**Kick-off memo: twin-pad window cleaning robot**

Our dealers want a robot for households with tall or hard-to-reach framed windows. It walks over upright glass on two round cleaning pads, held by suction. The user damps the cloths by hand, so it carries no water. We plan 60,000 a year.

**Targets**
- Size without lead and rope: at most 330 x 165 mm, and 105 mm off the glass, so that it passes a narrow casement and works behind a half-closed shutter.
- Mass: at most 1.3 kg, for one-handed placing at arm's length.
- Grip: at rest it holds twice its own weight on upright glass. It must not slip while working.
- Friction of damp cloth on glass: 0.4 to 0.5. The pads must keep turning over that range.
- Rubbing speed at the pad's edge: at least 0.15 m/s.
- If the mains fails, it stays on the glass for 15 minutes, even with three years' use behind it.
- Air temperature: 0 to 40 °C, with damp air and drips but no rain.
- The user changes the cloths without tools.

**Fits with**
- Our 24 V, 3.75 A adapter: 5.5 x 2.1 mm barrel plug with an M8 x 0.75 locking collar. Normal draw is at most 80 W.
- Our 38 kHz infrared remote, used from the room whether the robot is on the inner or the outer side of the glass.
- Our 3 mm safety rope, which must catch the robot if it falls.

**Cost**
Aim for a works cost of €40 with adapter and rope, for a shelf price near €150.

**Who makes it**
We are a mid-sized appliance maker with our own assembly and test lines. Suppliers within reach cover sheet metal, castings, machining, gears, springs, plastics by all the usual methods, rubber, textiles, foam, plating, electronics, and catalogue motors and bearings.

## Design

**1. How much suction, and how large a pad**

- At the 1.3 kg limit the robot weighs 12.8 N. Holding twice that at a friction of 0.4 takes 25.5 / 0.4 = 64 N on the glass.
- I plan for 2,800 Pa with normal leakage and 3,000 Pa with little. Two pads at 2,800 Pa then need sealing circles of at least 121 mm.
- Turning torque grows with the cube of the radius. The largest pads that the brief allows, about 164 mm, would seal on 145 mm and need about 1.85 N m each at a friction of 0.5. That calls for bigger motors, more power and more money.
- I choose a 130 mm sealing circle under a 147 mm cloth. At 3,000 Pa each pad presses with 40 N.
- The pad axes stand 148 mm apart, which leaves 1 mm between the cloths.

**2. One fan between the pads**

- A fan for each pad would keep one pad holding when the other leaks. It would also mean buying a second fan motor, of 113 g. One central fan serves the cost aim.
- The price is that a leak at either pad weakens both. A pressure sensor piped to the duct therefore makes the pads back off and sounds a buzzer as suction falls.
- The impeller is 56 mm across and turns at 28,000 rpm, a tip speed of 82 m/s. At a quieter 15,000 rpm the same tip speed needs 105 mm, but the wheel pockets leave only 80 mm between them.
- The motor is a 24 V, 55 W brushless type. Impeller, shroud and fan seat are glass-filled nylon, for stiffness.

**3. Pad drives that hold without a brake**

- Torque needed at a friction of 0.5: 40 N x 0.065 m x 0.5, plus an estimated 0.05 N m for the seal, makes 1.35 N m.
- A planetary gearmotor costs more and can run backwards under the robot's weight. A worm resists that.
- A worm stage alone at 300 to 1 and module 0.8 would need a 240 mm wheel. I split the ratio: a 10-tooth pinion drives a 40-tooth gear, then a single-start worm drives a 75-tooth wheel.
- An RS-385 brushed motor gives 0.010 N m at 7,200 rpm. Through 300 to 1 at about 50 % efficiency the pad gets 1.5 N m at 24 rpm, and 2.4 N m at the current limit.
- Peak thrust on the worm is 2.4 / 0.030 = 80 N. Two 684 ball bearings, one for each direction, pass it into shoulders of the housing. A 684's static rating is only about 200 N, and makers allow a quarter to a half of that as thrust, so its life must be worked out, and a larger bearing fitted if it falls short.
- Each pad shaft runs in two 688 bearings, 17 mm apart. A 20 N side force at the glass loads the lower one with 20 x 46 / 17 = 54 N, and the worm's push on the wheel adds up to 80 x 5.5 / 17 = 26 N. The upper one sees up to 34 + 54 = 88 N from the same two forces, and also takes the pad's thrust, at most 40 N. These loads are small against a 688's static rating of over 500 N.
- A 6 mm square drives the ABS disc. At peak torque the pressure at its corners is about 30 MPa, close enough to the strength of ABS to need a life test.

**4. Walking up the glass**

- One pad stands while the other spins and the body swings about the standing one. The weight resists with 11.3 N x 0.074 m = 0.84 N m. The spinning pad's own friction turns the body with about 1 N m, so the standing pad's drive adds little.
- A spinning pad hardly resists sliding. I count only the standing one: 2,800 Pa on 130 mm gives 37 N, or 15 N of hold against 11.3 N. That margin of 1.3 is thin.
- Frames are found by the rise in motor current, which saves edge sensors.

**5. Air in, damp air out**

- Air passes through the cloth and the disc's windows, up through ports in the base, and along a 32 mm wide duct to the fan.
- A soft foam lip on the base rests on a narrow bead of each disc, and suction draws it down. A slip film on the lip limits its drag and wear.
- A hood leads the exhaust straight to two flank vents, past neither board nor battery.

**6. Cloths changed by hand**

- Each cloth has an elastic hem stretched over a polypropylene ring. Six catches snap the ring to the disc, and six keys carry the torque. Polypropylene suits catches that bend at every wash.
- Twenty-four small pips on the ring bite into the cloth.

**7. When the mains fails**

- The pads stop and the fan drops to 19,500 rpm. Suction falls with speed squared, from 3,000 Pa to 1,450 Pa, which still holds 38.5 x 0.4 = 15.4 N. Starting from 2,800 Pa it is 14.4 N.
- The fan then takes an estimated 20 W. A 14.8 V, 0.65 Ah lithium polymer pack holds 9.6 Wh. Aged to 80 % it gives 23 minutes before losses.
- On battery the hold is only 14.4 / 11.3 = 1.3 times the weight, and at rest it should be twice. Before release the fan must be made to run faster on battery, from a larger pack of higher voltage that lasts the 15 minutes when aged; its present place is full, so the housing must grow there, within the size limit. Twice the weight takes 22.6 / 0.4 = 56.5 N on the glass, or 2,130 Pa. Where full speed gives 2,800 Pa, that means 24,400 rpm. Power grows with speed cubed, to about 39 W, so 15 minutes take 9.8 Wh, or 12.3 Wh from a pack when new, before losses. The larger pack's added weight raises all of these a little. Still to be worked out are its cells and size, the shape of the housing around it, and a fuse and charger to suit. The model doesn't have these changes yet: it still shows the 14.8 V pack and the housing that fits it.
- The pack sits between two foam pads, with room to swell.

**8. Boards, leads and remote**

- One infrared receiver looks out through the top shell, along the glass toward the window end. A second looks at the glass through a window in the base, clear of the cloths, for work on the outer side.
- The main board lies on the inner cover. No lead enters the suction duct, and none crosses a turning joint.

**9. Housing split through the worm axes**

Base and inner cover meet at the height of the worms. Their half-round seats trap the bearings without caps, and both parts come straight out of their moulds. The motors lie in the same plane, in cradles.

**Making, at 60,000 a year**

- ABS, injection moulded: top shell, base, inner cover, hood, discs, vent inserts, button and surround. The badge rim is moulded, then plated.
- Glass-filled nylon, moulded: fan seat, impeller and shroud. The shroud is welded on and the wheel balanced on its motor.
- Polypropylene, moulded: cleaning rings.
- Acetal: moulded spur gears; worm wheels hobbed from moulded blanks.
- Brass worms turned; stainless shafts turned, with a milled square.
- Motor brackets stamped flat from galvanised sheet.
- Polycarbonate: two moulded windows; die-cut lamp panel and badge.
- Foam seals, gaskets and battery pads die cut.
- Cloths formed from pile fabric, with an elastic cord sewn to the hem; button spring coiled from stainless wire; four FR4 boards.
- Bought: motors, pinions, bearings, battery, socket, sensors, connectors, 37 screws, rope and hook.

**Assembly**

1. Fit the underside window and its board to the base.
2. Press in the lower shaft bearings and lay in the motors with their worms.
3. Lower each wheel and shaft, turning it slightly so that the teeth pass the worm.
4. Screw down the inner cover with its gaskets.
5. Add the balanced fan unit and the hood.
6. Fit battery, main board and sensor hose, and plug in the base's leads.
7. Build up the top shell. Hold it 60 mm above the base on its slack leads, plug them in, and screw it on from below.
8. Fit seals, discs, rings and cloths. Test on upright glass, then tie on the rope.

Service: the discs cover some of the shell screws, so they come off before the battery can be reached.

**Check against the brief**

- Size: met as drawn, 295 x 147 x 91.5 mm against 330 x 165 x 105; to be checked again once the housing grows for the larger pack.
- Mass: met as drawn, 1.15 kg against 1.3, which leaves 150 g for the larger pack and its housing.
- Twice its weight at rest: missed on battery, at 1.3 times. On mains, to be tested: at the planned 2,800 Pa it is 29.7 N against 11.3 N, or 2.6 times, but leakage through damp cloths decides the suction.
- No slip while working: to be tested; the margin is at most 1.3, since the standing pad must also resist turning.
- Pads turn at a friction of 0.5: to be tested; 1.35 N m needed and 1.5 N m rated, which rests on the estimated gear efficiency.
- Rubbing speed: met, 24 rpm at a radius of 67 mm gives 0.17 m/s at the edge, against 0.15.
- 80 W from 24 V: to be tested; 2.3 + 2 x 0.47 + 0.02 = 3.26 A, or 78 W, but the pads' share hangs on the gear efficiency too. If they take more, the fan's 2.3 A limit must come down, and the suction be checked again. With both pads at their limit it briefly takes 89 W of the adapter's 90 W.
- 15 minutes without mains: to be tested with the larger pack; about 20 expected from the present one when aged, but only at 19,500 rpm.
- 0 to 40 °C, damp and drips: to be tested.
- Adapter plug: met, by a 5.5 x 2.1 mm socket with an M8 x 0.75 neck, rated 5 A against 3.75 A.
- Remote from both sides: to be tested through coated glass, and on the inner side from straight in front. If the upper receiver is deaf there, it must be turned to face the room.
- Catching a fall: to be tested. The 3 mm rope passes a 4.4 mm hole through shell and base.
- Cloths without tools: hem and catches need none, but the pull that frees the ring isn't worked out yet and needs a trial by hand.
- €40: not costed; suppliers' prices must settle it before release. One fan, brushed pad motors, flat brackets and parts moulded without screwed caps serve it.
- Other weak spots: the worm is at best only just self-locking, so creep under fan vibration needs a test, as does wear of the foam lips.

design.py (build123d, millimetres) builds the pieces and their assembly, and ends with product, the parts list, where each made piece names the folder of its shop programs. Its other words: bodies: what moves as one, the first standing still; joins: how the copies of a body hold; joints: a tree, each at 0 in the pose drawn; stops: copies that meet at the end of a range; couples: gears, screws, belts and cables; followers: pushed along until they touch; springs: their two ends; cables: drawn only; order: each copy with the way it comes from, and how far; show: about six seconds of the product at work; yearly: how many are made in a year; spec: the ratings, loads, sizes and flows of such a product; drives: what moves each axis; tools: tool points with their payload. Part 1 of 3:

FILE: design.py
"""Twin-pad window cleaning robot. The glass is z = 0; the jack end is -x, the window end +x."""

import math
from functools import cache

from build123d import *


def tan(degrees):
    return math.tan(math.radians(degrees))


def cos(degrees):
    return math.cos(math.radians(degrees))


def polar(radius, degrees):
    return radius * cos(degrees), radius * cos(degrees - 90)


# ---------------------------------------------------------------- sizes
DRAFT, PIN_DRAFT, SHUT_OFF = 1, 0.55, 3
PAD_X = 74  # each pad's axis from the fan's
PADS = [(PAD_X, 0), (-PAD_X, 0)]
TURNS = (0, 180)  # the window end, and the jack end turned half round

# Top shell; the +y flank repeats the scoop and vent of the other, and the jack end the notch of the window end
WALL = 2.2
END_X, SKIRT_R, SEAM_Z, SKIRT_DRAFT = 73, 70, 33, 4
LIP_R, LIP_H, LIP_PLAY = 68.6, 2, 0.2  # stepped joint with the base
STEP_Z, STEP_SAG, STEP_ROUND = 45.6, 2.6, 2.4
BAND_R, BAND_Z, BAND_LEAN = 66.5, 44, 24
RIDGE_Z, RIDGE_SAG, RIDGE_ROLL = 89, 11, 11
FLANK_Y, FLANK_Z, FLANK_ROLL = 60, 60.5, 23
LEDGE_Z, SCOOP_Y, SCOOP_R, SCOOP_LEAN, SCOOP_ROUND = 67.7, 31.3, 240, 20, 5
DECK_X, DECK_Z, DECK_SLOPE = 63, 72.3, 4.6  # floor of the fan-shaped recess at each end
BACK_X, BACK_Y, BACK_LEAN, SPLAY, RECESS_ROUND = 58.5, 18, 9, 16, 1.5
NOTCH_X, NOTCH_W, NOTCH_Z, ROPE_HOLE = 135.5, 12, 38, 4.4
DOT_D, DOT_DEEP, DOT_PITCH, DOT_ARCS = 1.8, 1, 4, ((45.7, 15), (41.7, 14))  # blind dimples; radius and count of each arc
COLLAR_D, COLLAR_Z, COLLAR_LEAN = 34, 91, 30
BADGE_D, RIM_D, BADGE_Z, BADGE_T = 29.6, 32, 89.5, 2
PANEL_X, PANEL_Y, PANEL_R, PANEL_T, PANEL_SINK = (63.5, 105.5), 15, 64, 1, 0.8
LAMPS = [(89, y) for y in (-11.5, 0, 11.5)]
VENT_L, VENT_T, VENT_END_Z, VENT_TOP_Z, VENT_ROUND = 93, 1.6, 77, 82, 0.6
VENT_HOLE_L, VENT_HOLE_Z = 44, 80.4  # opening behind the insert
SLOT_W, SLOT_Z, SLOT_PITCH = (1.9, 2.7), (71, 80.2), (7.7, 9.1)  # at the round foot and at the square head
EYE_W, EYE_T, EYE_SIDE_Z, EYE_TOP_Z = 29.6, 1.3, 82.6, 83.7  # receiver window
EYE_HOLE_W, EYE_HOLE_Z = 16, 81.5
JACK_X, BUTTON_X, OBLONG_W, OBLONG_SINK = -102, -84, 19, 0.8
JACK_Z, JACK_D, JACK_FLATS, JACK_TAGS = 67.6, 8, 11, 2.2
BUTTON_D, BUTTON_TOP = 11.2, 74
BUTTON_ROOF, BUTTON_PLAY, TACT_TRAVEL = 1.9, 0.7, 0.25  # the stem stands clear of the switch
SPRING_D, SPRING_WIRE, SPRING_COILS, SPRING_FREE = 5.4, 0.4, 7, 14  # 1 N as fitted
SURROUND_D, SURROUND_Z, SURROUND_TUBE, SURROUND_FOOT = 16.4, 69, 13.8, 66
COMBS, COMB_Y, COMB_Z, LANE_Z = (-48, -12, 28), (37, 47.2), 60, 62.5  # they grip the leads that come with the shell
BUTTON_LANE, SUPPLY_LANE = (39.5, 0.9), (44, 1.6)  # y of each pair in the combs, and its wire

# Base
BASE_R, BASE_Z, FLOOR = 69.7, 24, 2
FLOOR_Z = BASE_Z + FLOOR
POCKET_X, POCKET_W, POCKET_Z = 131, 19, 30  # way for the rope under each notch
GATE_W, GATE_SINK = 18, 0.5  # the seam's land is sunk under the scar of the shell's gate, on the +y flank
PILLARS = [(sx * 109, sy * 43.8) for sx in (-1, 1) for sy in (-1, 1)] + [(-5, -55), (34, 55)]
PILLAR_D, PILLAR_BORE, PILLAR_Z = 10, 6.4, 48
SPLIT_Z = 40.5  # base and inner cover meet in the plane of the worms
CASE_R, CASE_WALL, CASE_TOP = 33.8, 2, 48.5  # wheel pocket
DUCT_W, PORT_R = 36, (34.6, 43.5)  # suction duct and its ports over the discs
SEAL_R, SEAL_T, SEAL_Z, SEAL_LAND = (45.2, 52.8), 1.5, 21.7, 48  # foam lip, glued out to its land and free beyond
BEAD_R, SEAL_TOUCH = 51.8, 0.1  # the disc's bead lifts the lip so far, and the suction draws the lip down on it
SOUND_D, SOUND_R, SOUND_TURN = 2, (56, 60, 64), -38  # holes in the floor by the buzzer, outside the foam lip
LENS_AT, LENS_D, LENS_FLANGE = (13, 52.5), 10, 13.6  # underside window
BATTERY, BATTERY_AT, BATTERY_PAD, FOAM_T = (74, 17, 25), (-52.5, -47.5), (68, 15), 4
BATTERY_PLAY, BATTERY_WALL_H, FOAM_SQUEEZE = (3, 2), 14, 0.8  # the pouch may swell 2.5 into its two pads
GASKET_T, GASKET_GAP = 1.5, 1  # free and squeezed

# Thread-forming screws ST2.9 and ST2.2: length, boss, pilot and clearance hole
BIG_L, BIG_BOSS, BIG_PILOT, BIG_CLEAR = 13, 6, 2.1, 3.4
SMALL_L, SMALL_BOSS, SMALL_PILOT, SMALL_CLEAR = 6.5, 4.6, 1.65, 2.6

# Pad drive, in a frame of its own on the pad's axis with the worm along x
DRIVE_TURN = 2.5
MODULE, TEETH, WHEEL_W, BACKLASH, PRESSURE_ANGLE, TOOTH_LEAD_IN = 0.8, 75, 8, 0.2, 20, 1
WORM_D, WORM_L, WORM_NECK, WORM_SHOULDER, JOURNAL_D, WORM_ENDS = 8, 18, 5.2, 12.6, 4, (-17.5, 26.5)
LEAD = math.pi * MODULE
LEAD_ANGLE = math.degrees(math.atan(MODULE / WORM_D))
WORM_Y = -(MODULE * TEETH + WORM_D) / 2
SPUR_MODULE, PINION_TEETH, GEAR_TEETH, SHIFT, SPUR_BACKLASH = 0.5, 10, 40, 0.4, 0.15
GEAR_W, GEAR_L, GEAR_SEAT, PINION_L = 5, 7.5, 3.6, 6  # face, length with the hub, and knurled seat on the worm
MOTOR_Y = WORM_Y - SPUR_MODULE * (PINION_TEETH + GEAR_TEETH) / 2
WORM_BEARING, WORM_FIT, WORM_FLOAT = (JOURNAL_D, 9, 4), 0.006, 0.15  # 684, sealed: bore, outside, width; m5 seat; end play each way
SEAT_X, BOX_Y = (14.3, 18.3), -42
GEAR_CASE, GEAR_ROOM, VAULT_R = ((-30.8, -60), (-16.3, -20.4)), ((-28.4, -57.3), (-SEAT_X[1], -22.8)), (12.5, 11)  # outside and inside
MOTOR_D, MOTOR_L, MOTOR_X, MOTOR_BOSS, MOTOR_HOLES = 27.7, 38, -31, 10, 16  # RS-385 face
MOTOR_SHAFT, MOTOR_SHAFT_L, TERMINAL_Z = 2.3, 10, 10
ARMATURE_D, ARMATURE_Z = 17, (-27, -7)
BRACKET_T, BRACKET_W, BRACKET_Z, BRACKET_TOP, BRACKET_ROUND = 1.21, 24, 27.5, 47, 1.5
BRACKET_PLAY, BRACKET_GRIP, CRADLE_X, CRADLE_TOP = 0.05, 1.2, -62, 34  # the bracket stands in a slot that grips its edges
COVER_SCREWS, DOWEL_AT = [(0, -46.8), polar(38.6, 34.5), polar(38.6, 124.5)], polar(38.4, -DRIVE_TURN)
SIDE_DOWEL, DOWEL_D, DOWEL_PLAY, DOWEL_SLIDE = (13, 36), 3, 0.06, 0.6  # the cover's three slots point at the fan's axis
BEARING, BEARING_Z = (8, 16, 5), (26.5, 43.5)  # 688, sealed: bore, outside, width
CRUSH, CRUSH_RIBS, SHAFT_FLOAT = (0.24, 0.08), 8, 0.15  # ribs of the lower and upper seat, tight on the diameter; room over the upper bearing
SHAFT_Z, SHAFT_FLATS, FLATS_Z, SHAFT_SEAT, SHAFT_COLLAR, COLLAR_SPAN = 12.5, 6, 23, 10, 12, (32.5, 34.5)
SHAFT_THREAD, SHAFT_END = 9.5, 7.9  # the end slips through the lower bearing

# Pads
CLOTH_R, CLOTH_T, CLOTH_ROLL, CLOTH_GRIP, HEM_Z, HEM_SLOPE = 73.5, 4, 6, 0.3, 19, 66
ELASTIC_D, ELASTIC_FREE = 2, 95  # cord in the hem, and its loop's diameter off the ring
DISC_R, DISC_Z, DISC_T, DISC_SKIRT, HUB_D = 62.5, 20.5, 2, 1.8, 13
VANES, VANE_T, VANE_START, SPOKE_W, WINDOW_R = 6, 1.6, 20, 6, (31, 43.5)  # as many short vanes as long ones
RING_T, RING_WALL, RING_PLAY, RING_LEAD_IN, SOLE_R = 2, 1.7, 0.2, 1.6, 62.5  # the sole seals on a circle of 130
CATCHES, CATCH_W, CATCH_SLIT, CATCH_LEAN, BARB = 6, 8.6, 1.7, 0.35, 0.65
KEY_W, KEY_R, KEY_TOP, KEY_PLAY, KEY_MOUTH = 3, 64, 15, 0.3, 16  # keys between the catches drive the ring
PIP_R, PIPS, PIP_H = 65.2, 24, 1  # they bite into the cloth and drive it
SOLE_Z = CLOTH_T + RING_T
KEY_Z, RING_R = SOLE_Z + RING_LEAD_IN, DISC_R + RING_PLAY

# Fan
COVER_T, INLET_D, FAN_GASKET_R = 2, 22, (30.4, 34.2)
SEAT_Z = SPLIT_Z + COVER_T + GASKET_GAP
SPIGOT_D, SPIGOT_H = 6, 0.8  # centre the fan seat on the inlet
FAN_SCREWS = [(sx * 32, sy * 23) for sx in (-1, 1) for sy in (-1, 1)]
IMPELLER_D, SHROUD_Z, BLADE_Z, PLATE_T, BLADES, EYE_D = 56, 44.2, (45.3, 50.5), 1.5, 9, 25.6
BALANCE_R, BALANCE_H = (25, 27), 0.7  # a ring on each side of the impeller is stock for balancing
HUB_Z, FAN_SHAFT, FAN_FLAT, FAN_STUD = (46.5, 53), 4, 3.5, 5
BARREL_Z, FAN_MOTOR_Z, FAN_MOTOR_D, FAN_MOTOR_L, FAN_HOLES = (53.5, 68), 56.5, 36, 23, 25
HOOD_Z, HOOD_T, HOOD_X, HOOD_TOP, HOOD_GAP, OUTLET_L = 61, 1.6, 23.6, 81.8, 0.5, 38
FAN_LEAD_TURN, FAN_LEAD_Z, FAN_LEAD_NOTCH = -32, 59.6, (6.8, 1.6)
HOOD_SCREWS = [(-27.5, 0), (27.5, 0)]

# Boards
BOARD_T, BOARD_R, LEAD_PITCH = 1.6, 2, 2
MAIN, MAIN_AT, MAIN_Z = (76, 64), (81, 0), 53.5
MAIN_SCREWS = [(PAD_X + sx * 22, sy * 16) for sx in (-1, 1) for sy in (-1, 1)]
LAMP, LAMP_AT, LAMP_Z = (48, 30), (70, 0), 61.6
LAMP_SCREWS, RECEIVER_X, RECEIVER_Z = [(70, -10), (70, 10)], 50.5, 74.5
SWITCH, SWITCH_Z, TACT_BODY, TACT_H = (16, 38), 57, 3.5, 5
BUTTON_Z, BUTTON_TRAVEL = SWITCH_Z + BOARD_T + TACT_H + BUTTON_PLAY, BUTTON_PLAY + TACT_TRAVEL
SPRING_Z = (SWITCH_Z + BOARD_T + TACT_BODY, BUTTON_TOP - BUTTON_ROOF)
SWITCH_SCREWS = [(BUTTON_X, -14.5), (BUTTON_X, 14.5)]
SENSOR, SENSOR_AT, SENSOR_H = (7, 7, 3.5), (47.8, 25), 10  # XGZP6859D: body, place, and height over its nozzle
TAP_AT, NOZZLE_D, NOZZLE_L, NOZZLE_BORE, HOSE_D = (37, 11.5), 3, 6, 1.2, (2.5, 4.5)  # a hose brings the duct's suction to the sensor
UNDER, UNDER_Z = (18, 28), 33
UNDER_SCREWS = [(LENS_AT[0], LENS_AT[1] + s * 10.4) for s in (-1, 1)]
LAMP_PADS, SWITCH_PADS, UNDER_PADS = (80, -12.5), (BUTTON_X + 5.5, 8), (LENS_AT[0] + 6.8, 45)  # middle of each row of lead holes
# JST side-entry plugs: pitch, width beyond the outer pins, depth behind and before the pins, height
JST = {"PH": (2, 1.95, 1.35, 6.25, 4.8), "XH": (2.5, 2.45, 2.3, 9.2, 6.1), "VH": (3.96, 1.95, 2, 13.4, 8.5)}
# On the main board: series, pins, place along x, and the edge that it faces
PLUGS = {"Window motor": ("PH", 2, 50, -1), "Battery": ("XH", 3, 63, -1), "Fan": ("XH", 4, 78, -1), "Lamp": ("PH", 6, 95, -1),
         "Underside": ("PH", 4, 57.3, 1), "Jack motor": ("PH", 2, 67, 1), "Button": ("PH", 3, 76, 1), "Supply": ("VH", 2, 88, 1)}

ROPE_D, HOOK_L, HOOK_WIRE, HOOK_GATE, HOOK_R, HOOK_AT, HOOK_TURN = 3, 50, 5, 5.4, (5, 10), (-48, 138), -9
HANK_AT, HANK_L, HANK_LOOPS = (-176, 104, 13.5), 70, 12

DRIVES = [Rot(Z=turn) * Location((PAD_X, 0, 0), (0, 0, DRIVE_TURN)) for turn in TURNS]
DECK = Plane((DECK_X, 0, DECK_Z), x_dir=(1, 0, -tan(DECK_SLOPE)), z_dir=(tan(DECK_SLOPE), 0, 1))
UPRIGHT = (Align.CENTER, Align.CENTER, Align.MIN)


# ---------------------------------------------------------------- helpers
def level(z):
    return Plane.XY.offset(z)


def drive_levels(z):
    return [Plane(frame).offset(z) for frame in DRIVES]


def in_drives(points):
    """Places given in one drive's frame, for both drives."""
    return [tuple((frame * Pos(*p)).position)[:2] for frame in DRIVES for p in points]


def deck_z(x):
    return DECK_Z - (abs(x) - DECK_X) * tan(DECK_SLOPE)


def posts(places, d, z0, z1, draft=DRAFT, mode=Mode.ADD):
    """Round bosses or cored holes, d across at z1 and wider by the draft at z0."""
    high = abs(z1 - z0)
    with Locations(*[Location((x, y, z0), (0 if z1 > z0 else 180, 0, 0)) for x, y in places]):
        if draft:
            Cone(d / 2 + high * tan(draft), d / 2, high, align=UPRIGHT, mode=mode)
        else:
            Cylinder(d / 2, high, align=UPRIGHT, mode=mode)


def holes(places, d, z0, z1, draft=0):
    posts(places, d, z0, z1, draft, Mode.SUBTRACT)


def turned(*outline, mode=Mode.ADD):
    """A closed outline of (radius, z), revolved about z."""
    with BuildSketch(Plane.XZ) as section:
        with BuildLine():
            Polyline(*outline, close=True)
        make_face()
    return revolve(section.sketch, Axis.Z, mode=mode)


def flatted(d, across):
    """A round with one flat, which faces +y."""
    with BuildSketch() as section:
        Circle(d / 2)
        split(bisect_by=Plane.XZ.offset(d / 2 - across))
    return section.sketch


# ---------------------------------------------------------------- top shell
def crown_z(x, y):
    """The crown sags along its ridge, rolls down at the ends and arches across to the flanks."""
    ridge = RIDGE_Z - RIDGE_SAG * (x / 100) ** 2 - RIDGE_ROLL * (x / (END_X + FLANK_Y)) ** 8
    flank = FLANK_Z - FLANK_ROLL * (x / 122) ** 8
    return ridge - (ridge - flank) * abs(y / FLANK_Y) ** 2.2


@cache
def above_crown(wall):
    def point(x, y):
        normal = Vector(crown_z(x - 0.5, y) - crown_z(x + 0.5, y), crown_z(x, y - 0.5) - crown_z(x, y + 0.5), 1)
        return Vector(x, y, crown_z(x, y)) - normal.normalized() * wall

    net = [[point(138 * i / 14, 64 * j / 6) for i in range(-14, 15)] for j in range(-6, 7)]
    return Solid.extrude(Face.make_surface_from_array_of_points(net, tol=0.02, max_deg=5), (0, 0, 120))


def scoop(sink, floor=LEDGE_Z):
    """The finger scoop of the +y flank, with its wall sunk by so much."""
    foot = SCOOP_R + sink / cos(SCOOP_LEAN) + (floor - LEDGE_Z) * tan(SCOOP_LEAN)
    with BuildPart() as cut:
        with Locations((0, SCOOP_Y + SCOOP_R, floor)):
            Cone(foot, foot + 35 * tan(SCOOP_LEAN), 35, align=UPRIGHT)
        Box(220, 160, 300, mode=Mode.INTERSECT)
    return cut.part


def recess(sink):
    """The fan-shaped recess of the window end, with floor and walls sunk by so much."""
    low = 12
    back, side = BACK_X + low * tan(BACK_LEAN) - sink, BACK_Y - low * tan(BACK_LEAN) + sink
    with BuildPart() as cut:
        with BuildSketch(level(DECK_Z - low)) as plan:
            Polygon(*[(x, s * (side + (x - BACK_X) * tan(SPLAY))) for x, s in ((back, -1), (135, -1), (135, 1), (back, 1))], align=None)
            fillet(plan.vertices().group_by(Axis.X)[0], 1 + sink)
        extrude(amount=35, taper=-BACK_LEAN)
        split(bisect_by=DECK.offset(-sink))
        fillet([e for e in cut.faces().sort_by(Axis.Z)[0].edges() if e.center().X < 130], 2 + sink)
    return cut.part


def panel_outline(grow):
    front = PANEL_X[1] - DECK_X
    with BuildSketch() as plan:
        Polygon(*[(x, s * (PANEL_Y + grow + x * tan(SPLAY - 0.5))) for x, s in ((PANEL_X[0] - DECK_X - grow, -1), (60, -1), (60, 1), (PANEL_X[0] - DECK_X - grow, 1))], align=None)
        with Locations(Location((front - PANEL_R, 0), 180)):
            Circle(PANEL_R + grow, mode=Mode.INTERSECT)
        fillet(plan.vertices(), 1.5 + grow)
    return plan.sketch


@cache
def shell_body(wall):
    """The shell's outer body, or with a wall the room inside it."""
    with BuildPart() as skirt:
        with BuildSketch(level(SEAM_Z - bool(wall))):
            SlotCenterToCenter(2 * END_X, 2 * (SKIRT_R - wall))
        extrude(amount=20, taper=SKIRT_DRAFT)
        with BuildSketch(Plane.XZ):
            with BuildLine():
                arch = ThreePointArc((-146, STEP_Z - STEP_SAG - wall), (0, STEP_Z - wall), (146, STEP_Z - STEP_SAG - wall))
                Polyline(arch @ 1, (146, 70), (-146, 70), arch @ 0)
            make_face()
        extrude(amount=80, both=True, mode=Mode.SUBTRACT)
        if not wall:
            fillet(skirt.faces().sort_by(Axis.Z)[-1].edges(), STEP_ROUND)
    with BuildPart() as body:
        with BuildSketch(level(BAND_Z - 4)):
            SlotCenterToCenter(2 * END_X, 2 * (BAND_R + 4 * tan(BAND_LEAN) - wall / cos(BAND_LEAN)))
        extrude(amount=55, taper=BAND_LEAN)
        add(above_crown(wall), mode=Mode.SUBTRACT)
        for turn in TURNS:
            add([scoop(wall, LEDGE_Z - wall), recess(wall)], rotation=(0, 0, turn), mode=Mode.SUBTRACT)
        if not wall:
            on_crown = lambda: [(e, e @ 0.5) for e in body.edges() if abs((e @ 0.5).Z - crown_z((e @ 0.5).X, (e @ 0.5).Y)) < 0.1]
            fillet([e for e, p in on_crown() if abs(p.X) > 50 and p.Z > DECK_Z], RECESS_ROUND)
            fillet([e for e, p in on_crown() if abs(p.X) < 1 and p.Z > LEDGE_Z - 1], SCOOP_ROUND)
            fillet([e for e, p in on_crown() if p.Z < LEDGE_Z - 3], 2)
        add(skirt.part)
        # rope notches
        with BuildSketch(level(NOTCH_Z - wall)):
            with Locations(*[(s * (NOTCH_X + 10.5), 0) for s in (-1, 1)]):
                SlotCenterToCenter(20, NOTCH_W - 1 + 2 * wall)
        extrude(amount=35, taper=-2, mode=Mode.SUBTRACT)
    return body.part


@cache
def shell_skin():
    """The outer body with the collar and the seats that are let into it."""
    with BuildPart() as skin:
        add(shell_body(0))
        posts([(0, 0)], COLLAR_D, COLLAR_Z - 7, COLLAR_Z, COLLAR_LEAN)
        fillet(skin.edges().sort_by(Axis.Z)[-1], 0.8)
        holes([(0, 0)], RIM_D + 0.2, COLLAR_Z + 1, BADGE_Z, DRAFT)
        extrude(DECK.offset(-PANEL_SINK) * panel_outline(0.2), amount=PANEL_SINK + 0.1, mode=Mode.SUBTRACT)
        with BuildSketch(Plane(Rot(Z=180) * DECK.location).offset(-OBLONG_SINK)):
            with Locations((-(JACK_X + BUTTON_X) / 2 - DECK_X, 0)):
                SlotCenterToCenter(BUTTON_X - JACK_X, OBLONG_W - 0.4)
        extrude(amount=OBLONG_SINK + 0.2, taper=-15, mode=Mode.SUBTRACT)
        with BuildSketch(level(JACK_Z)):
            with Locations((JACK_X, 0)):
                RegularPolygon(JACK_FLATS / 2 + 0.15, 6, major_radius=False)
        extrude(amount=DECK_Z - JACK_Z, mode=Mode.SUBTRACT)
        holes([(BUTTON_X, 0)], SURROUND_D + 0.4, DECK_Z, SURROUND_Z)
        with Locations(*[(x, y, deck_z(x) - DOT_DEEP) for x, y in dots()]):
            Cone(DOT_D / 2 - 0.1, DOT_D / 2 + 0.1, 2 * DOT_DEEP, align=UPRIGHT, mode=Mode.SUBTRACT)
    return skin.part


def dots():
    rows = [(r, (k - (count - 1) / 2) * DOT_PITCH) for r, count in DOT_ARCS for k in range(count)]
    return [(s * (END_X + math.sqrt(r * r - y * y)), y) for r, y in rows for s in (-1, 1)]


def motor_rib():
    """Holds a drive motor down in its cradle, in the drive's frame"""
    with BuildPart() as rib:
        with BuildSketch(level(CASE_TOP)):
            with Locations((CRADLE_X, MOTOR_Y - 9)):
                Rectangle(1.1, 11)
        extrude(amount=18, taper=-0.6)
        with Locations(Location((CRADLE_X, MOTOR_Y, SPLIT_Z), (0, 90, 0))):
            Cylinder(MOTOR_D / 2 + 0.3, 3, mode=Mode.SUBTRACT)
    return rib.part


def comb():
    """A rib under the +y ledge, with a slot for each pair of wires"""
    with BuildPart() as rib:
        with BuildSketch(level(COMB_Z)):
            with Locations((0, sum(COMB_Y) / 2)):
                Rectangle(1.1, COMB_Y[1] - COMB_Y[0])
        extrude(amount=LEDGE_Z - COMB_Z, taper=-DRAFT)
        with BuildSketch(Plane.YZ):
            for y, wire in (BUTTON_LANE, SUPPLY_LANE):
                side = [(wire + 0.4, COMB_Z), (wire, COMB_Z + 0.8), (wire - 0.08, LANE_Z + wire / 2)]
                Polygon(*[(y + half, z) for half, z in side], *[(y - half, z) for half, z in side[::-1]], align=None)
        extrude(amount=2, both=True, mode=Mode.SUBTRACT)
    return rib.part


@cache
def shell_hollow():
    """All that is hollow under the skin: the room less its bosses and ribs, and the openings."""
    with BuildPart() as room:
        add(shell_body(WALL))
        with BuildSketch(level(SEAM_Z - 1)):
            SlotCenterToCenter(2 * END_X, 2 * (LIP_R + LIP_PLAY))
        extrude(amount=1 + LIP_H + LIP_PLAY, taper=DRAFT)
        posts([(0, 0)], BADGE_D - 3, RIDGE_Z - 8, BADGE_Z - 2)
        # screw bosses, the grid over the battery, combs and the backing of jack and button
        holes(PILLARS, BIG_BOSS, LEDGE_Z + 2, PILLAR_Z, 0.6)
        holes(LAMP_SCREWS, SMALL_BOSS, DECK_Z, LAMP_Z + BOARD_T, DRAFT)
        holes(SWITCH_SCREWS, SMALL_BOSS, DECK_Z, SWITCH_Z + BOARD_T, DRAFT)
        with BuildSketch(level(FLOOR_Z + 2 * FOAM_T - FOAM_SQUEEZE + BATTERY[2])):
            with Locations(BATTERY_AT):
                Rectangle(BATTERY_PAD[0] - 4, 1.2)
                with GridLocations(14, 0, 5, 1):
                    Rectangle(1.2, BATTERY_PAD[1] - 3)
        extrude(amount=14, taper=-0.6, mode=Mode.SUBTRACT)
        add([frame * motor_rib() for frame in DRIVES] + [Pos(X=x) * comb() for x in COMBS], mode=Mode.SUBTRACT)
        holes([(JACK_X, 0)], 15, JACK_Z + 1, JACK_Z - 2, 10)
        holes([(BUTTON_X, 0)], SURROUND_D + 1.6, SURROUND_Z + 1, SURROUND_Z - 1.8, 10)
        for x, y in PILLARS:
            posts([(x, y)], BIG_PILOT, PILLAR_Z - 1, max(crown_z(x, y) - 3.2, PILLAR_Z + BIG_L - FLOOR + 0.7), PIN_DRAFT)
        posts(LAMP_SCREWS, SMALL_PILOT, LAMP_Z, deck_z(LAMP_SCREWS[0][0]) - 2.4, PIN_DRAFT)
        posts(SWITCH_SCREWS, SMALL_PILOT, SWITCH_Z, deck_z(BUTTON_X) - WALL, PIN_DRAFT)
        # openings
        posts(LAMPS, 3.2, LEDGE_Z - 3, DECK_Z, 0)
        posts([(JACK_X, 0)], JACK_D + 0.2, LEDGE_Z - 4, DECK_Z, 0)
        posts([(BUTTON_X, 0)], SURROUND_TUBE + 0.2, LEDGE_Z - 4, DECK_Z, 0)
        posts([(-NOTCH_X, 0), (NOTCH_X, 0)], ROPE_HOLE, SEAM_Z, NOTCH_Z + 1, 0)
        low = LEDGE_Z - 4
        with BuildSketch(level(low)):
            Rectangle(VENT_HOLE_L + 0.6, 2 * SCOOP_Y + 10)
            with Locations((0, SCOOP_Y + SCOOP_R), (0, -SCOOP_Y - SCOOP_R)):
                Circle(SCOOP_R + 0.3, mode=Mode.SUBTRACT)
        extrude(amount=VENT_HOLE_Z - low, taper=DRAFT)
        with BuildSketch(level(low)):
            with Locations((BACK_X - 5, 0)):
                Rectangle(10, EYE_HOLE_W + 0.6)
        extrude(amount=EYE_HOLE_Z - low, taper=DRAFT)
    return room.part


def make_top_shell():
    with BuildPart() as shell:
        add(shell_skin())
        add(shell_hollow(), mode=Mode.SUBTRACT)
    return shell.part


def make_vent_insert():
    foot = LEDGE_Z + 0.1
    with BuildPart() as insert:
        with BuildSketch(Plane.XZ) as face:
            with BuildLine():
                head = ThreePointArc((-VENT_L / 2, VENT_END_Z), (0, VENT_TOP_Z), (VENT_L / 2, VENT_END_Z))
                Polyline(head @ 1, (VENT_L / 2 - 0.7, foot), (0.7 - VENT_L / 2, foot), head @ 0)
            make_face()
            fillet(face.vertices().group_by(Axis.Y)[-1], 2.5)
        extrude(amount=-50)
        add(scoop(0, LEDGE_Z - 3), mode=Mode.INTERSECT)
        add(scoop(-VENT_T, LEDGE_Z - 4), mode=Mode.SUBTRACT)
        fillet(insert.faces().sort_by(SortBy.AREA)[-2:].sort_by(Axis.Y)[-1].edges().filter_by(lambda edge: edge.center().Z > foot + 0.05), VENT_ROUND)
        with BuildSketch(Plane.XZ):
            with Locations((0, foot)):
                RectangleRounded(VENT_L - 1.2, 8, 1, align=(Align.CENTER, Align.MIN))
            with Locations((0, foot + 1)):
                Rectangle(VENT_L + 2, VENT_TOP_Z - foot, align=(Align.CENTER, Align.MIN))
        extrude(amount=-50, mode=Mode.INTERSECT)
        # two lugs that locate it in the opening
        with BuildSketch(Plane.XZ.offset(1 - SCOOP_Y)):
            with Locations((0, VENT_HOLE_Z - 4.8)), GridLocations(VENT_HOLE_L - 2.3, 0, 2, 1):
                Rectangle(1.6, 3)
        extrude(amount=2.6, taper=DRAFT)
        with BuildSketch(Plane.XZ):
            for k in range(-2, 3):
                low, high = ([(k * pitch + s * wide / 2, z) for s in (-1, 1)] for pitch, wide, z in zip(SLOT_PITCH, SLOT_W, SLOT_Z))
                with BuildLine():
                    Polyline(low[1], high[1], high[0], low[0])
                    TangentArc(low[0], low[1], tangent=Vector(low[0]) - Vector(high[0]))
                make_face()
        extrude(amount=-50, mode=Mode.SUBTRACT)
    return insert.part


def make_receiver_window():
    with BuildPart() as window:
        with BuildSketch(Plane.YZ):
            with BuildLine():
                head = ThreePointArc((-EYE_W / 2, EYE_SIDE_Z), (0, EYE_TOP_Z), (EYE_W / 2, EYE_SIDE_Z))
                Polyline(head @ 1, (EYE_W / 2, DECK_Z - 2), (-EYE_W / 2, DECK_Z - 2), head @ 0)
            make_face()
        extrude(amount=BACK_X + 2.9)
        add(recess(0), mode=Mode.INTERSECT)
        with BuildSketch(Plane.XZ) as hollow:
            back = lambda z: BACK_X + EYE_T - (z - DECK_Z) * tan(BACK_LEAN)
            sill = deck_z(BACK_X + 2) + EYE_T
            Polygon((back(sill), sill), (70, sill - 1), (70, 90), (back(90), 90), align=None)
            fillet(hollow.vertices().sort_by_distance((BACK_X, DECK_Z))[0], 0.8)
        extrude(amount=EYE_W, both=True, mode=Mode.SUBTRACT)
    return window.part


def make_lamp_panel():
    with BuildPart() as panel:
        extrude(panel_outline(0), amount=PANEL_T)
    return panel.part


def make_badge():
    with BuildPart() as badge:
        Cylinder(BADGE_D / 2, BADGE_T, align=UPRIGHT)
    return badge.part


def make_badge_rim():
    with BuildPart() as rim:
        Cylinder(RIM_D / 2, BADGE_T, align=UPRIGHT)
        holes([(0, 0)], BADGE_D + 0.2, 0, BADGE_T)
        fillet(rim.edges().group_by(Axis.Z)[-1], 0.4)
    return rim.part


def make_button_surround():
    bore, foot = BUTTON_D / 2 + 0.2, SURROUND_FOOT - SURROUND_Z
    with BuildPart() as surround:
        turned((bore + 0.12, foot), (SURROUND_TUBE / 2 - 0.25, foot), (SURROUND_TUBE / 2 - 0.05, foot + 0.3), (SURROUND_TUBE / 2, 0),
               (SURROUND_D / 2, 0), (SURROUND_D / 2 - 0.1, 1.6), (bore, 2.6))
        fillet([e for e in surround.edges().filter_by(GeomType.CIRCLE) if 1 < e.center().Z < 2], 0.8)
    return surround.part


def make_button():
    """Built from the tip of its stem."""
    r, flange, top = BUTTON_D / 2, SURROUND_FOOT - BUTTON_Z, BUTTON_TOP - BUTTON_Z
    with BuildPart() as button:
        with BuildSketch(Plane.XZ) as section:
            with BuildLine():
                Polyline((0, top), (0, 0), (1.1, 0), (1.25, top - BUTTON_ROOF), (r - 1.45, top - BUTTON_ROOF), (r - 1.35, flange - 1.2),
                         (r + 1, flange - 1.2), (r + 1, flange), (r + 0.03, flange), (r - 0.05, top - 0.7))
                TangentArc((0, top), (r - 0.05, top - 0.7), tangent=(1, 0))
            make_face()
            fillet(section.vertices().sort_by_distance((r, top))[0], 1)
        revolve(axis=Axis.Z)
    return button.part


def make_button_spring():
    return flat_ring(SPRING_D / 2 - SPRING_WIRE, SPRING_D / 2, SPRING_Z[1] - SPRING_Z[0])


# ---------------------------------------------------------------- base and inner cover
def gear_case_outline(inside):
    """The room of the spur gears, in the drive's frame."""
    (x0, y0), (x1, y1) = GEAR_ROOM if inside else GEAR_CASE
    with BuildSketch() as plan:
        with Locations(((x0 + x1) / 2, (y0 + y1) / 2)):
            RectangleRounded(x1 - x0, y1 - y0, 0.5 if inside else 0.8)
    return plan.sketch


def case_outline(inside):
    """A wheel pocket with its worm box and gear case, in the drive's frame."""
    half, back = SEAT_X[not inside], BOX_Y + CASE_WALL * inside
    with BuildSketch() as plan:
        with Locations(Rot(Z=-90)):
            Circle(CASE_R - CASE_WALL * inside)
        with Locations((0, back / 2)):
            Rectangle(2 * half, -back)
        fillet(plan.vertices().group_by(Axis.Y)[0], 0.5 if inside else 1.5)
        add(gear_case_outline(inside))
    return plan.sketch


def gear_vaults(inside, taper):
    """The inner cover's vault over each spur gear."""
    with BuildPart() as vault:
        extrude(level(SPLIT_Z) * gear_case_outline(inside), amount=VAULT_R[0] + 1, taper=taper)
        with Locations(Location((MOTOR_X, WORM_Y, SPLIT_Z), (0, 90, 0))):
            Cylinder(VAULT_R[inside], -2 * MOTOR_X, mode=Mode.INTERSECT)
    return [frame * vault.part for frame in DRIVES]


def bracket_slots(edge_z, window_z, behind):
    """Cuts a slot from each motor bracket's edge to the split, and a window from it into the gear room."""
    face = MOTOR_X + BRACKET_T + BRACKET_PLAY
    for z, (x0, x1), wide in ((edge_z, (MOTOR_X - behind, face), BRACKET_W + 2 * BRACKET_PLAY), (window_z, (face - 0.4, GEAR_ROOM[0][0] + 1), BRACKET_W - 2 * BRACKET_GRIP - 0.6)):
        with BuildSketch(*drive_levels(z), mode=Mode.PRIVATE) as slot:
            with Locations(((x0 + x1) / 2, MOTOR_Y)):
                Rectangle(x1 - x0, wide)
        extrude(slot.sketch, amount=SPLIT_Z - z, taper=-0.55, mode=Mode.SUBTRACT)


def dowels():
    return in_drives([DOWEL_AT]) + [SIDE_DOWEL]


def cases(z, inside=False):
    return [face for plane in drive_levels(z) for face in (plane * case_outline(inside)).faces()]


def duct_outline(grow, reach):
    """The duct between the wheel pockets: its sides moved out by grow, its ends at reach from the pads' axes."""
    with BuildSketch() as plan:
        Rectangle(2 * (PAD_X - 20), DUCT_W + 2 * grow)
        with PolarLocations(PAD_X, 2):
            Circle(reach, mode=Mode.SUBTRACT)
    return plan.sketch


def gasket_outline(grow=0):
    with BuildSketch() as plan:
        add(duct_outline(0.8 + grow, CASE_R - CASE_WALL - grow))
        add(duct_outline(-2.8 - grow, CASE_R + 1.6 + grow), mode=Mode.SUBTRACT)
        if not grow:
            fillet(plan.vertices(), 1)
    return plan.sketch


def worm_seats():
    """Cuts the half-round seats that trap the worms' bearings; the shoulders behind them take the thrust."""
    for frame in DRIVES:
        with Locations(frame * Location((0, WORM_Y, SPLIT_Z), (0, 90, 0))):
            Cylinder(WORM_BEARING[1] / 2 - 0.02, 2 * (WORM_SHOULDER + WORM_BEARING[2] + WORM_FLOAT), mode=Mode.SUBTRACT)
            Cylinder(WORM_BEARING[1] / 2 - 0.8, 2 * SEAT_X[1] + 0.6, mode=Mode.SUBTRACT)


def bearing_seats(mouth, floor, crush):
    """Cuts a seat for a 688 on each pad's axis: ribs with a lead-in are crushed by it, and a close land keeps the air out."""
    at_height = lambda high: floor + math.copysign(high, mouth - floor)
    holes(PADS, BEARING[1] + 0.04, at_height(1.6), floor)
    holes(PADS, BEARING[1] + 0.3, mouth, at_height(1.6), DRAFT)
    ribs = [(x + dx, y + dy) for x, y in PADS for dx, dy in (polar((BEARING[1] - crush) / 2 + 0.6, (k + 0.5) * 360 / CRUSH_RIBS) for k in range(CRUSH_RIBS))]
    posts(ribs, 1.2, floor, at_height(3), 0)
    posts(ribs, 0.4, at_height(3), at_height(4.6), math.degrees(math.atan(0.4 / 1.6)))


def gate_relief():
    with BuildPart() as relief:
        with BuildSketch(level(SEAM_Z)):
            with Locations((0, LIP_R)):
                Rectangle(GATE_W + 2, 4, align=(Align.CENTER, Align.MIN))
        extrude(amount=-GATE_SINK, taper=10)
    return relief.part


def make_base():
    lip = SEAM_Z + LIP_H
    with BuildPart() as tray:
        with BuildSketch(level(SEAM_Z)):
            SlotCenterToCenter(2 * END_X, 2 * BASE_R)
        extrude(amount=BASE_Z - SEAM_Z, taper=2 * DRAFT)
        fillet(tray.edges().group_by(Axis.Z)[0], 1.2)
        with BuildSketch(level(SEAM_Z)):
            SlotCenterToCenter(2 * END_X, 2 * LIP_R)
        extrude(amount=LIP_H, taper=3)
    with BuildPart() as room:
        with BuildSketch(level(lip + 1)):
            SlotCenterToCenter(2 * END_X, 2 * (LIP_R - 1.1))
        extrude(amount=FLOOR_Z - lip - 1, taper=2 * DRAFT)
        fillet(room.edges().group_by(Axis.Z)[0], 0.8)
        with BuildSketch(level(BASE_Z)):
            with GridLocations(2 * (POCKET_X + 10), 0, 2, 1):
                RectangleRounded(20 + 2 * FLOOR, POCKET_W + 2 * FLOOR, 4)
        extrude(amount=POCKET_Z + FLOOR - BASE_Z, taper=3, mode=Mode.SUBTRACT)
    with BuildPart() as base:
        add(tray.part)
        add([room.part, gate_relief()], mode=Mode.SUBTRACT)
        # rope ways
        with BuildSketch(level(BASE_Z - 1)):
            with GridLocations(2 * (POCKET_X + 10), 0, 2, 1):
                RectangleRounded(20, POCKET_W, 2)
        extrude(amount=POCKET_Z - BASE_Z + 1, taper=3, mode=Mode.SUBTRACT)
        eyes = [(NOTCH_X, 0), (-NOTCH_X, 0)]
        posts(eyes, ROPE_HOLE + 2.8, POCKET_Z + 1, NOTCH_Z - WALL - 0.2)
        holes(eyes, ROPE_HOLE, POCKET_Z - 1, NOTCH_Z, DRAFT)
        # wheel pockets and duct
        extrude(cases(SPLIT_Z), amount=BASE_Z + 1 - SPLIT_Z, taper=-0.5)
        loft([level(SPLIT_Z) * duct_outline(0, CASE_R - 1), level(BASE_Z + 1) * duct_outline(0.15, CASE_R - 1)], ruled=True)
        # screw bosses with their ribs, dowels, motor cradles and stiffening ribs
        screws = in_drives(COVER_SCREWS) + FAN_SCREWS
        posts(screws, BIG_BOSS, BASE_Z + 1, SPLIT_Z, 0.6)
        posts(dowels(), DOWEL_D + 0.8, BASE_Z + 1, SPLIT_Z, 0.6)
        posts(dowels(), DOWEL_D, SPLIT_Z, SPLIT_Z + COVER_T - 0.4, 0)
        posts(dowels(), DOWEL_D - 0.6, SPLIT_Z + COVER_T - 0.4, SPLIT_Z + COVER_T + 0.4, math.degrees(math.atan(0.3 / 0.8)))
        with BuildSketch(*drive_levels(BASE_Z + 1)):
            for x, y in COVER_SCREWS + [DOWEL_AT]:
                with Locations(Location((x, y), math.degrees(math.atan2(y, x))) * Pos(-2.8, 0)):
                    Rectangle(5.6, 1.5)
        extrude(amount=12, taper=0.6)
        with BuildSketch(level(BASE_Z + 1)):
            with Locations(*[(x, y - math.copysign(3, y)) for x, y in FAN_SCREWS]):
                Rectangle(1.5, 6)
            with Locations((SIDE_DOWEL[0], DUCT_W / 2 - 1)):
                Rectangle(1.5, SIDE_DOWEL[1] - DUCT_W / 2 + 1, align=(Align.CENTER, Align.MIN))
        extrude(amount=12, taper=0.6)
        with BuildSketch(*drive_levels(BASE_Z + 1)):
            with Locations((CRADLE_X, MOTOR_Y)):
                Rectangle(1.7, MOTOR_D + 1.5)
            with Locations((MOTOR_X - 0.4, MOTOR_Y)):
                Rectangle(2.8, MOTOR_D + 1.5)
        extrude(amount=CRADLE_TOP - BASE_Z - 1, taper=DRAFT)
        for frame in DRIVES:
            with Locations(frame * Location((MOTOR_X, MOTOR_Y, SPLIT_Z), (0, -90, 0))):
                Cylinder(MOTOR_D / 2 + 0.15, MOTOR_L, align=UPRIGHT, mode=Mode.SUBTRACT)
        with BuildSketch(*[Plane(Location((0, 0, BASE_Z + 1), (0, 0, turn))) for turn in TURNS]):
            for angle in (-26, 26):
                with Locations(Location((PAD_X, 0), angle) * Pos(50, 0)):
                    Rectangle(35, 1.4)
        extrude(amount=5.5, taper=DRAFT)
        extrude(cases(SPLIT_Z, True), amount=FLOOR_Z - SPLIT_Z, taper=0.5, mode=Mode.SUBTRACT)
        loft([level(SPLIT_Z) * duct_outline(-CASE_WALL, CASE_R + 0.1), level(FLOOR_Z) * duct_outline(-CASE_WALL - 0.15, CASE_R + 0.3)], ruled=True, mode=Mode.SUBTRACT)
        extrude(level(SPLIT_Z - GASKET_GAP) * gasket_outline(0.3), amount=2, mode=Mode.SUBTRACT)
        worm_seats()
        bracket_slots(BRACKET_Z, FLOOR_Z, BRACKET_PLAY)
        holes(screws, BIG_PILOT, SPLIT_Z, FLOOR_Z, PIN_DRAFT)
        # air ports, and the land and pilot of each foam lip
        with BuildSketch(level(BASE_Z)) as ports:
            with Locations(*PADS):
                Circle(PORT_R[1])
                Circle(PORT_R[0], mode=Mode.SUBTRACT)
            Rectangle(2 * PAD_X, DUCT_W - 2 * CASE_WALL - 1, mode=Mode.INTERSECT)
        extrude(amount=FLOOR, mode=Mode.SUBTRACT)
        with BuildPart(mode=Mode.PRIVATE) as land:
            turned((SEAL_R[0] - 1.3, BASE_Z), (SEAL_LAND + 0.1, BASE_Z), (SEAL_LAND, SEAL_Z + SEAL_T), (SEAL_R[0] - 0.1, SEAL_Z + SEAL_T),
                   (SEAL_R[0] - 0.2, SEAL_Z + 0.5), (SEAL_R[0] - 1.2, SEAL_Z + 0.5))
        add([frame * land.part for frame in DRIVES])
        # seats of the lower bearings
        seat_top = BEARING_Z[0] + BEARING[2]
        posts(PADS, BEARING[1] + 4, BASE_Z + 1, seat_top)
        bearing_seats(seat_top, BEARING_Z[0], CRUSH[0])
        holes(PADS, BEARING[1] - 2.6, BEARING_Z[0], BASE_Z)
        # pillars for the shell's screws
        posts(PILLARS, PILLAR_D, BASE_Z + 1, PILLAR_Z)
        holes(PILLARS, PILLAR_BORE, BASE_Z, PILLAR_Z - FLOOR, DRAFT)
        holes(PILLARS, BIG_CLEAR, PILLAR_Z - FLOOR, PILLAR_Z)
        # battery pocket, underside window and the posts of its board
        pocket = [size + play for size, play in zip(BATTERY, BATTERY_PLAY)]
        with BuildSketch(level(FLOOR_Z)):
            with Locations(BATTERY_AT):
                RectangleRounded(pocket[0] + 3.2, pocket[1] + 3.2, 2)
        extrude(amount=BATTERY_WALL_H, taper=0.6)
        with BuildSketch(level(FLOOR_Z)):
            with Locations(BATTERY_AT):
                RectangleRounded(*pocket, 0.5)
        extrude(amount=BATTERY_WALL_H, taper=-0.6, mode=Mode.SUBTRACT)
        posts(UNDER_SCREWS, SMALL_BOSS, BASE_Z + 1, UNDER_Z)
        holes(UNDER_SCREWS, SMALL_PILOT, UNDER_Z, FLOOR_Z, PIN_DRAFT)
        holes([LENS_AT], LENS_D + 0.2, FLOOR_Z, BASE_Z)
        holes([(PAD_X + x, y) for x, y in (polar(r, SOUND_TURN) for r in SOUND_R)], SOUND_D, FLOOR_Z, BASE_Z)
    return base.part


@cache
def cover_skin():
    """The inner cover before it is hollowed."""
    plate = SPLIT_Z + COVER_T
    with BuildPart() as skin:
        with BuildSketch(level(SPLIT_Z)):
            Circle(CASE_R + 0.7)
            Rectangle(2 * (PAD_X - 20), DUCT_W + 4)
            for x, y in FAN_SCREWS:
                SlotCenterPoint((x, y / 2), (x, y), 9)
            SlotCenterPoint(tuple(0.8 * v for v in SIDE_DOWEL), SIDE_DOWEL, 8.6)
            for frame in DRIVES:
                with Locations(frame):
                    for x, y in COVER_SCREWS + [DOWEL_AT]:
                        SlotCenterPoint((x * 0.8, y * 0.8), (x, y), 8.6)
        extrude(amount=COVER_T)
        extrude(cases(SPLIT_Z), amount=CASE_TOP - SPLIT_Z, taper=2.5)
        add(gear_vaults(False, 2.5))
        posts(PADS, BEARING[1] + 2.6, CASE_TOP - 1, CASE_TOP + 2.6, 10)
        posts(MAIN_SCREWS, SMALL_BOSS + 0.4, CASE_TOP - 1, MAIN_Z)
        posts(FAN_SCREWS, SPIGOT_D, plate - 1, SEAT_Z + SPIGOT_H)
        posts([TAP_AT], NOZZLE_D, plate - 1, plate + NOZZLE_L - 0.6, 0.6)
        posts([TAP_AT], NOZZLE_D - 0.5, plate + NOZZLE_L - 0.6, plate + NOZZLE_L, math.degrees(math.atan(0.25 / 0.6)))
        posts([(0, 0)], EYE_D - 1.2, plate - 1, SHROUD_Z + 0.8)
        holes(MAIN_SCREWS, SMALL_PILOT, MAIN_Z, CASE_TOP - 1, PIN_DRAFT)
    return skin.part


def make_inner_cover():
    roof, mouth = CASE_TOP - COVER_T, BEARING_Z[1] - 0.2
    seat_end = BEARING_Z[1] + BEARING[2] + SHAFT_FLOAT  # this shoulder backs the shaft against the pad's thrust
    with BuildPart() as cover:
        add(cover_skin())
        extrude(cases(SPLIT_Z, True), amount=roof - SPLIT_Z, taper=0.7, mode=Mode.SUBTRACT)
        add(gear_vaults(True, 0.7), mode=Mode.SUBTRACT)
        worm_seats()
        bracket_slots(BRACKET_TOP + BRACKET_PLAY, roof, 1)
        posts(PADS, BEARING[1] + 3.6, roof + 0.5, mouth)
        bearing_seats(mouth, seat_end, CRUSH[1])
        holes(PADS, BEARING[1] - 2.6, seat_end, seat_end + 0.6)
        holes([(0, 0)], INLET_D - 0.2, SPLIT_Z, SHROUD_Z + 0.8, DRAFT)
        holes([(0, 0)], INLET_D, SPLIT_Z, SPLIT_Z + 0.8, 45)
        holes(in_drives(COVER_SCREWS) + FAN_SCREWS, BIG_CLEAR, SPLIT_Z, SEAT_Z + SPIGOT_H)
        holes([TAP_AT], NOZZLE_BORE - 0.2, SPLIT_Z, SPLIT_Z + COVER_T + NOZZLE_L, DRAFT)
        with BuildSketch(level(SPLIT_Z)):
            with Locations(*[Location(at, math.degrees(math.atan2(at[1], at[0]))) for at in dowels()]):
                SlotCenterToCenter(DOWEL_SLIDE, DOWEL_D + DOWEL_PLAY)
        extrude(amount=COVER_T, mode=Mode.SUBTRACT)
    return cover.part


def make_duct_gasket():
    with BuildPart() as gasket:
        extrude(gasket_outline(), amount=GASKET_T)
    return gasket.part


def flat_ring(inner, outer, thickness):
    with BuildPart() as ring:
        Cylinder(outer, thickness, align=UPRIGHT)
        holes([(0, 0)], 2 * inner, 0, thickness)
    return ring.part


def make_fan_gasket():
    return flat_ring(*FAN_GASKET_R, GASKET_T)


def make_disc_seal():
    """Soft closed-cell foam, airtight, with adhesive above; below, it runs on the bead with a skin of UHMW-PE film, 0.05 thick."""
    return flat_ring(*SEAL_R, SEAL_T)


def make_battery_pad():
    with BuildPart() as pad:
        with BuildSketch():
            RectangleRounded(*BATTERY_PAD, 2)
        extrude(amount=FOAM_T)
    return pad.part


def make_underside_window():
    r = LENS_D / 2
    with BuildPart() as window:
        turned((0, -FLOOR), (r - 0.3, -FLOOR), (r, 0.3 - FLOOR), (r, 0), (LENS_FLANGE / 2, 0), (LENS_FLANGE / 2, 1.2), (r - 1.2, 1.2), (r - 1.4, 1.3 - FLOOR), (0, 1.3 - FLOOR))
    return window.part


# ---------------------------------------------------------------- pad drive
def worm_groove():
    """Width of the worm's groove at its root, and the root and tip radii."""
    return LEAD / 2 - 2 * 1.25 * MODULE * tan(PRESSURE_ANGLE), WORM_D / 2 - 1.25 * MODULE, WORM_D / 2 + MODULE


def worm_chamfer():
    """Where the chamfer at the thread's end leaves the tips, and where it meets the neck."""
    top = WORM_L / 2 - 0.8
    return top, top + worm_groove()[2] - WORM_NECK / 2

@cache
def make_worm():
    """Single start, right hand, along z; the spur gear is pressed on the knurl of its +z end."""
    width, root, tip = worm_groove()
    neck, journal, seat, (top, foot) = WORM_NECK / 2, (JOURNAL_D + WORM_FIT) / 2, GEAR_SEAT / 2, worm_chamfer()
    half, step = [(tip, top), (neck, foot), (neck, WORM_SHOULDER), (journal, WORM_SHOULDER)], WORM_ENDS[1] - GEAR_L
    with BuildPart() as groove:
        with BuildLine() as path:
            Helix(LEAD, LEAD, root)
        with BuildSketch(Plane.XZ):
            mouth = width / 2 + (tip + 0.2 - root) * tan(PRESSURE_ANGLE)
            Polygon((root, -width / 2), (tip + 0.2, -mouth), (tip + 0.2, mouth), (root, width / 2), align=None)
        sweep(path=path.line, is_frenet=True)
    with BuildPart() as worm:
        turned((0, WORM_ENDS[0]), (journal - 0.3, WORM_ENDS[0]), (journal, WORM_ENDS[0] + 0.3), *[(r, -z) for r, z in half[::-1]], *half,
               (journal, step - 0.4), (seat, step), (seat, WORM_ENDS[1] - 0.3), (seat - 0.3, WORM_ENDS[1]), (0, WORM_ENDS[1]))
        for k in range(-5, 4):
            add(Location((0, 0, (k + 0.5) * LEAD), (0, 0, 180)) * groove.part, mode=Mode.SUBTRACT)
    return worm.part


@cache
def wheel_blank():
    """Rim, web and hub about the middle of the face, before the teeth are cut; the lower chamfer leads them into the worm."""
    tip, rim, half, web = MODULE * (TEETH / 2 + 1), MODULE * TEETH / 2 - 2.8, WHEEL_W / 2, 1.25
    bore, hub, low, high = SHAFT_SEAT / 2 - 0.04, 7.6, COLLAR_SPAN[1] - SPLIT_Z, BEARING_Z[1] - 0.8 - SPLIT_Z
    with BuildPart() as blank:
        turned((bore, low + 0.4), (bore + 0.4, low), (hub - 0.2, low), (hub, -web), (rim - 0.2, -web), (rim, -half), (tip - 2 * MODULE, -half), (tip - 0.05, TOOTH_LEAD_IN - half),
               (tip, 0), (tip - 0.05, half), (rim, half), (rim - 0.2, web), (hub, web), (hub - 0.1, high), (bore, high))
    return blank.part


def half_tooth(r, module, teeth, backlash, shift=0):
    """Half the angle that an involute tooth spans at the radius r."""
    pitch = module * teeth / 2
    involute = lambda a: math.tan(a) - a
    thick = module * (math.pi / 2 + 2 * shift * tan(PRESSURE_ANGLE)) - backlash
    return math.degrees(thick / (2 * pitch) + involute(math.radians(PRESSURE_ANGLE)) - involute(math.acos(min(1, pitch * cos(PRESSURE_ANGLE) / r))))


@cache
def make_worm_wheel():
    pitch = MODULE * TEETH / 2
    flank = [(r, half_tooth(r, MODULE, TEETH, BACKLASH)) for r in (pitch - 1.25 * MODULE, pitch, pitch + MODULE + 0.2)]
    twist = math.degrees((WHEEL_W / 2 + 1) * tan(LEAD_ANGLE) / pitch)
    with BuildPart() as gap:
        for side in (-1, 1):
            with BuildSketch(level(side * (WHEEL_W / 2 + 1))):
                with BuildLine():
                    left = ThreePointArc(*[polar(r, side * twist + half) for r, half in flank])
                    right = ThreePointArc(*[polar(r, side * twist + 360 / TEETH - half) for r, half in flank])
                    Line(left @ 0, right @ 0)
                    Line(left @ 1, right @ 1)
                make_face()
        loft(ruled=True)
    with BuildPart() as wheel:
        add(wheel_blank())
        with PolarLocations(0, TEETH):
            add(gap.part, mode=Mode.SUBTRACT)
    return wheel.part


def spur_outline(teeth, shift, backlash=0):
    """One tooth points along +x."""
    pitch = SPUR_MODULE * teeth / 2
    root, base, tip = pitch + SPUR_MODULE * (shift - 1.25), pitch * cos(PRESSURE_ANGLE), pitch + SPUR_MODULE * (shift + 1)
    with BuildSketch() as plan:
        with BuildLine():
            for k in range(teeth):
                on = lambda r, side, step=0: polar(r, (k + step) * 360 / teeth + side * half_tooth(r, SPUR_MODULE, teeth, backlash, shift))
                for side in (-1, 1):
                    Line(on(root, side), on(base, side))
                    ThreePointArc(on(base, side), on((base + tip) / 2, side), on(tip, side))
                Line(on(tip, -1), on(tip, 1))
                Line(on(root, 1), on(root, -1, 1))
        make_face()
    return plan.sketch


def make_spur_gear():
    """Built from the end of its hub."""
    bore, hub, rim, face = GEAR_SEAT / 2 - 0.04, 3.5, SPUR_MODULE * GEAR_TEETH / 2 - 2.3, GEAR_L - GEAR_W
    with BuildPart() as gear:
        extrude(level(face) * spur_outline(GEAR_TEETH, -SHIFT, SPUR_BACKLASH), amount=GEAR_W)
        posts([(0, 0)], 2 * hub - 0.1, face, 0)
        for mouth, floor in ((face, face + 1.7), (GEAR_L, GEAR_L - 1.7)):
            turned((hub, mouth), (rim, mouth), (rim - 0.1, floor), (hub + 0.1, floor), mode=Mode.SUBTRACT)
        holes([(0, 0)], 2 * bore, 0, GEAR_L)
        holes([(0, 0)], 2 * bore, 0, 0.3, 45)
    return gear.part


def make_motor_bracket():
    """A flat plate about the motor's axis; the motor bears on z = 0."""
    with BuildPart() as bracket:
        with BuildSketch():
            with Locations((0, (BRACKET_Z + BRACKET_TOP) / 2 - SPLIT_Z)):
                RectangleRounded(BRACKET_W, BRACKET_TOP - BRACKET_Z, BRACKET_ROUND)
            Circle(MOTOR_BOSS / 2 + 0.05, mode=Mode.SUBTRACT)
            with GridLocations(MOTOR_HOLES, 0, 2, 1):
                Circle(1.4, mode=Mode.SUBTRACT)
        extrude(amount=BRACKET_T)
    return bracket.part


def make_pad_shaft():
    """Built from its lower end; the wheel's seat is knurled, and a square drives the disc."""
    end, journal, seat, collar = SHAFT_END / 2, BEARING[0] / 2, SHAFT_SEAT / 2, SHAFT_COLLAR / 2
    low, high, top = BEARING_Z[0] + BEARING[2], BEARING_Z[1], BEARING_Z[1] + BEARING[2]
    outline = [(0, SHAFT_Z), (end - 0.4, SHAFT_Z), (end, SHAFT_Z + 0.4), (end, BEARING_Z[0] - 0.5), (journal, BEARING_Z[0]), (journal, low),
               (seat, low), (seat, COLLAR_SPAN[0]), (collar, COLLAR_SPAN[0]),
               (collar, COLLAR_SPAN[1]), (seat, COLLAR_SPAN[1]), (seat, high - 0.3), (seat - 0.3, high), (journal, high), (journal, top - 0.4), (journal - 0.4, top), (0, top)]
    with BuildPart() as shaft:
        turned(*[(r, z - SHAFT_Z) for r, z in outline])
        turned((0, 0), (1.5, 0), (1.5, SHAFT_THREAD), (1.25, SHAFT_THREAD), (1.25, SHAFT_THREAD + 2), (0, SHAFT_THREAD + 2.75), mode=Mode.SUBTRACT)  # M3
        with PolarLocations(SHAFT_FLATS / 2 + 1, 4):
            Box(2, BEARING[0], FLATS_Z - SHAFT_Z, align=UPRIGHT, mode=Mode.SUBTRACT)
    return shaft.part


# ---------------------------------------------------------------- pads
def make_vaned_disc():
    """A plate on vanes, with windows for the air; its chamfered skirt stands on the ring's ledge."""
    under, hub, inside, bead_z = DISC_Z - DISC_T, HUB_D / 2, DISC_R - DISC_SKIRT, SEAL_Z + SEAL_TOUCH
    with BuildPart() as disc:
        turned((0, FLATS_Z - 0.5), (hub - 0.1, FLATS_Z - 0.5), (hub, DISC_Z), (DISC_R - 0.2, DISC_Z), (DISC_R, KEY_Z), (DISC_R - 1, SOLE_Z), (inside, SOLE_Z),
               (inside - 0.2, under), (hub, under), (hub - 0.2, SHAFT_Z - DISC_T), (0, SHAFT_Z - DISC_T))
        turned((BEAD_R - 0.7, DISC_Z), (BEAD_R + 0.7, DISC_Z), (BEAD_R + 0.5, bead_z), (BEAD_R - 0.5, bead_z))
        fillet(disc.edges().filter_by_position(Axis.Z, bead_z - 0.01, bead_z + 0.01), 0.3)
        with BuildSketch(level(under)) as windows:
            Circle(WINDOW_R[1])
            Circle(WINDOW_R[0], mode=Mode.SUBTRACT)
            with PolarLocations(sum(WINDOW_R) / 2, 2 * VANES):
                Rectangle(WINDOW_R[1] - WINDOW_R[0] + 2, SPOKE_W, mode=Mode.SUBTRACT)
            fillet(windows.vertices(), 3)
        extrude(amount=DISC_T, mode=Mode.SUBTRACT)
        for start, turn in ((hub - 1, 0), (VANE_START, 180 / VANES)):
            with BuildSketch(level(under)):
                with PolarLocations((start + inside + 0.5) / 2, VANES, turn):
                    Rectangle(inside + 0.5 - start, VANE_T)
            extrude(amount=SOLE_Z + 0.5 - under, taper=0.7)
        with BuildSketch(level(KEY_Z)):
            with PolarLocations(KEY_R - 1.2, CATCHES, 180 / CATCHES):
                Rectangle(2.4, KEY_W)
        extrude(amount=KEY_TOP - KEY_Z, taper=DRAFT)
        with BuildSketch(level(SHAFT_Z)):
            Circle(SHAFT_END / 2 + 0.05)
            Rectangle(SHAFT_FLATS + 0.1, SHAFT_FLATS + 0.1, mode=Mode.INTERSECT)
        extrude(amount=FLATS_Z - SHAFT_Z, taper=-0.5, mode=Mode.SUBTRACT)
        holes([(0, 0)], SHAFT_FLATS, FLATS_Z - 0.5, FLATS_Z - 1.6, 45)
        holes([(0, 0)], 3.4, SHAFT_Z, SHAFT_Z - DISC_T)
    return disc.part


def catch_face(z):
    """The radius of a catch's inner face, which leans in to meet the disc's top edge."""
    return RING_R - CATCH_LEAN * (z - KEY_Z) / (DISC_Z - KEY_Z)


def ring_outside(z):
    return RING_R + RING_WALL - (z - KEY_Z) * tan(DRAFT)


def catch_sides():
    """The wedge that bounds one catch and the opening under it; its sides lean so that the mould can shut on them."""
    low = CLOTH_T - 2
    with BuildPart() as wedge:
        with BuildSketch(level(low)):
            with Locations((-RING_R, 0)):
                Rectangle(14, CATCH_W + 2 * (KEY_Z - low) * tan(SHUT_OFF))
        extrude(amount=DISC_Z + 3 - low, taper=SHUT_OFF)
    return wedge.part
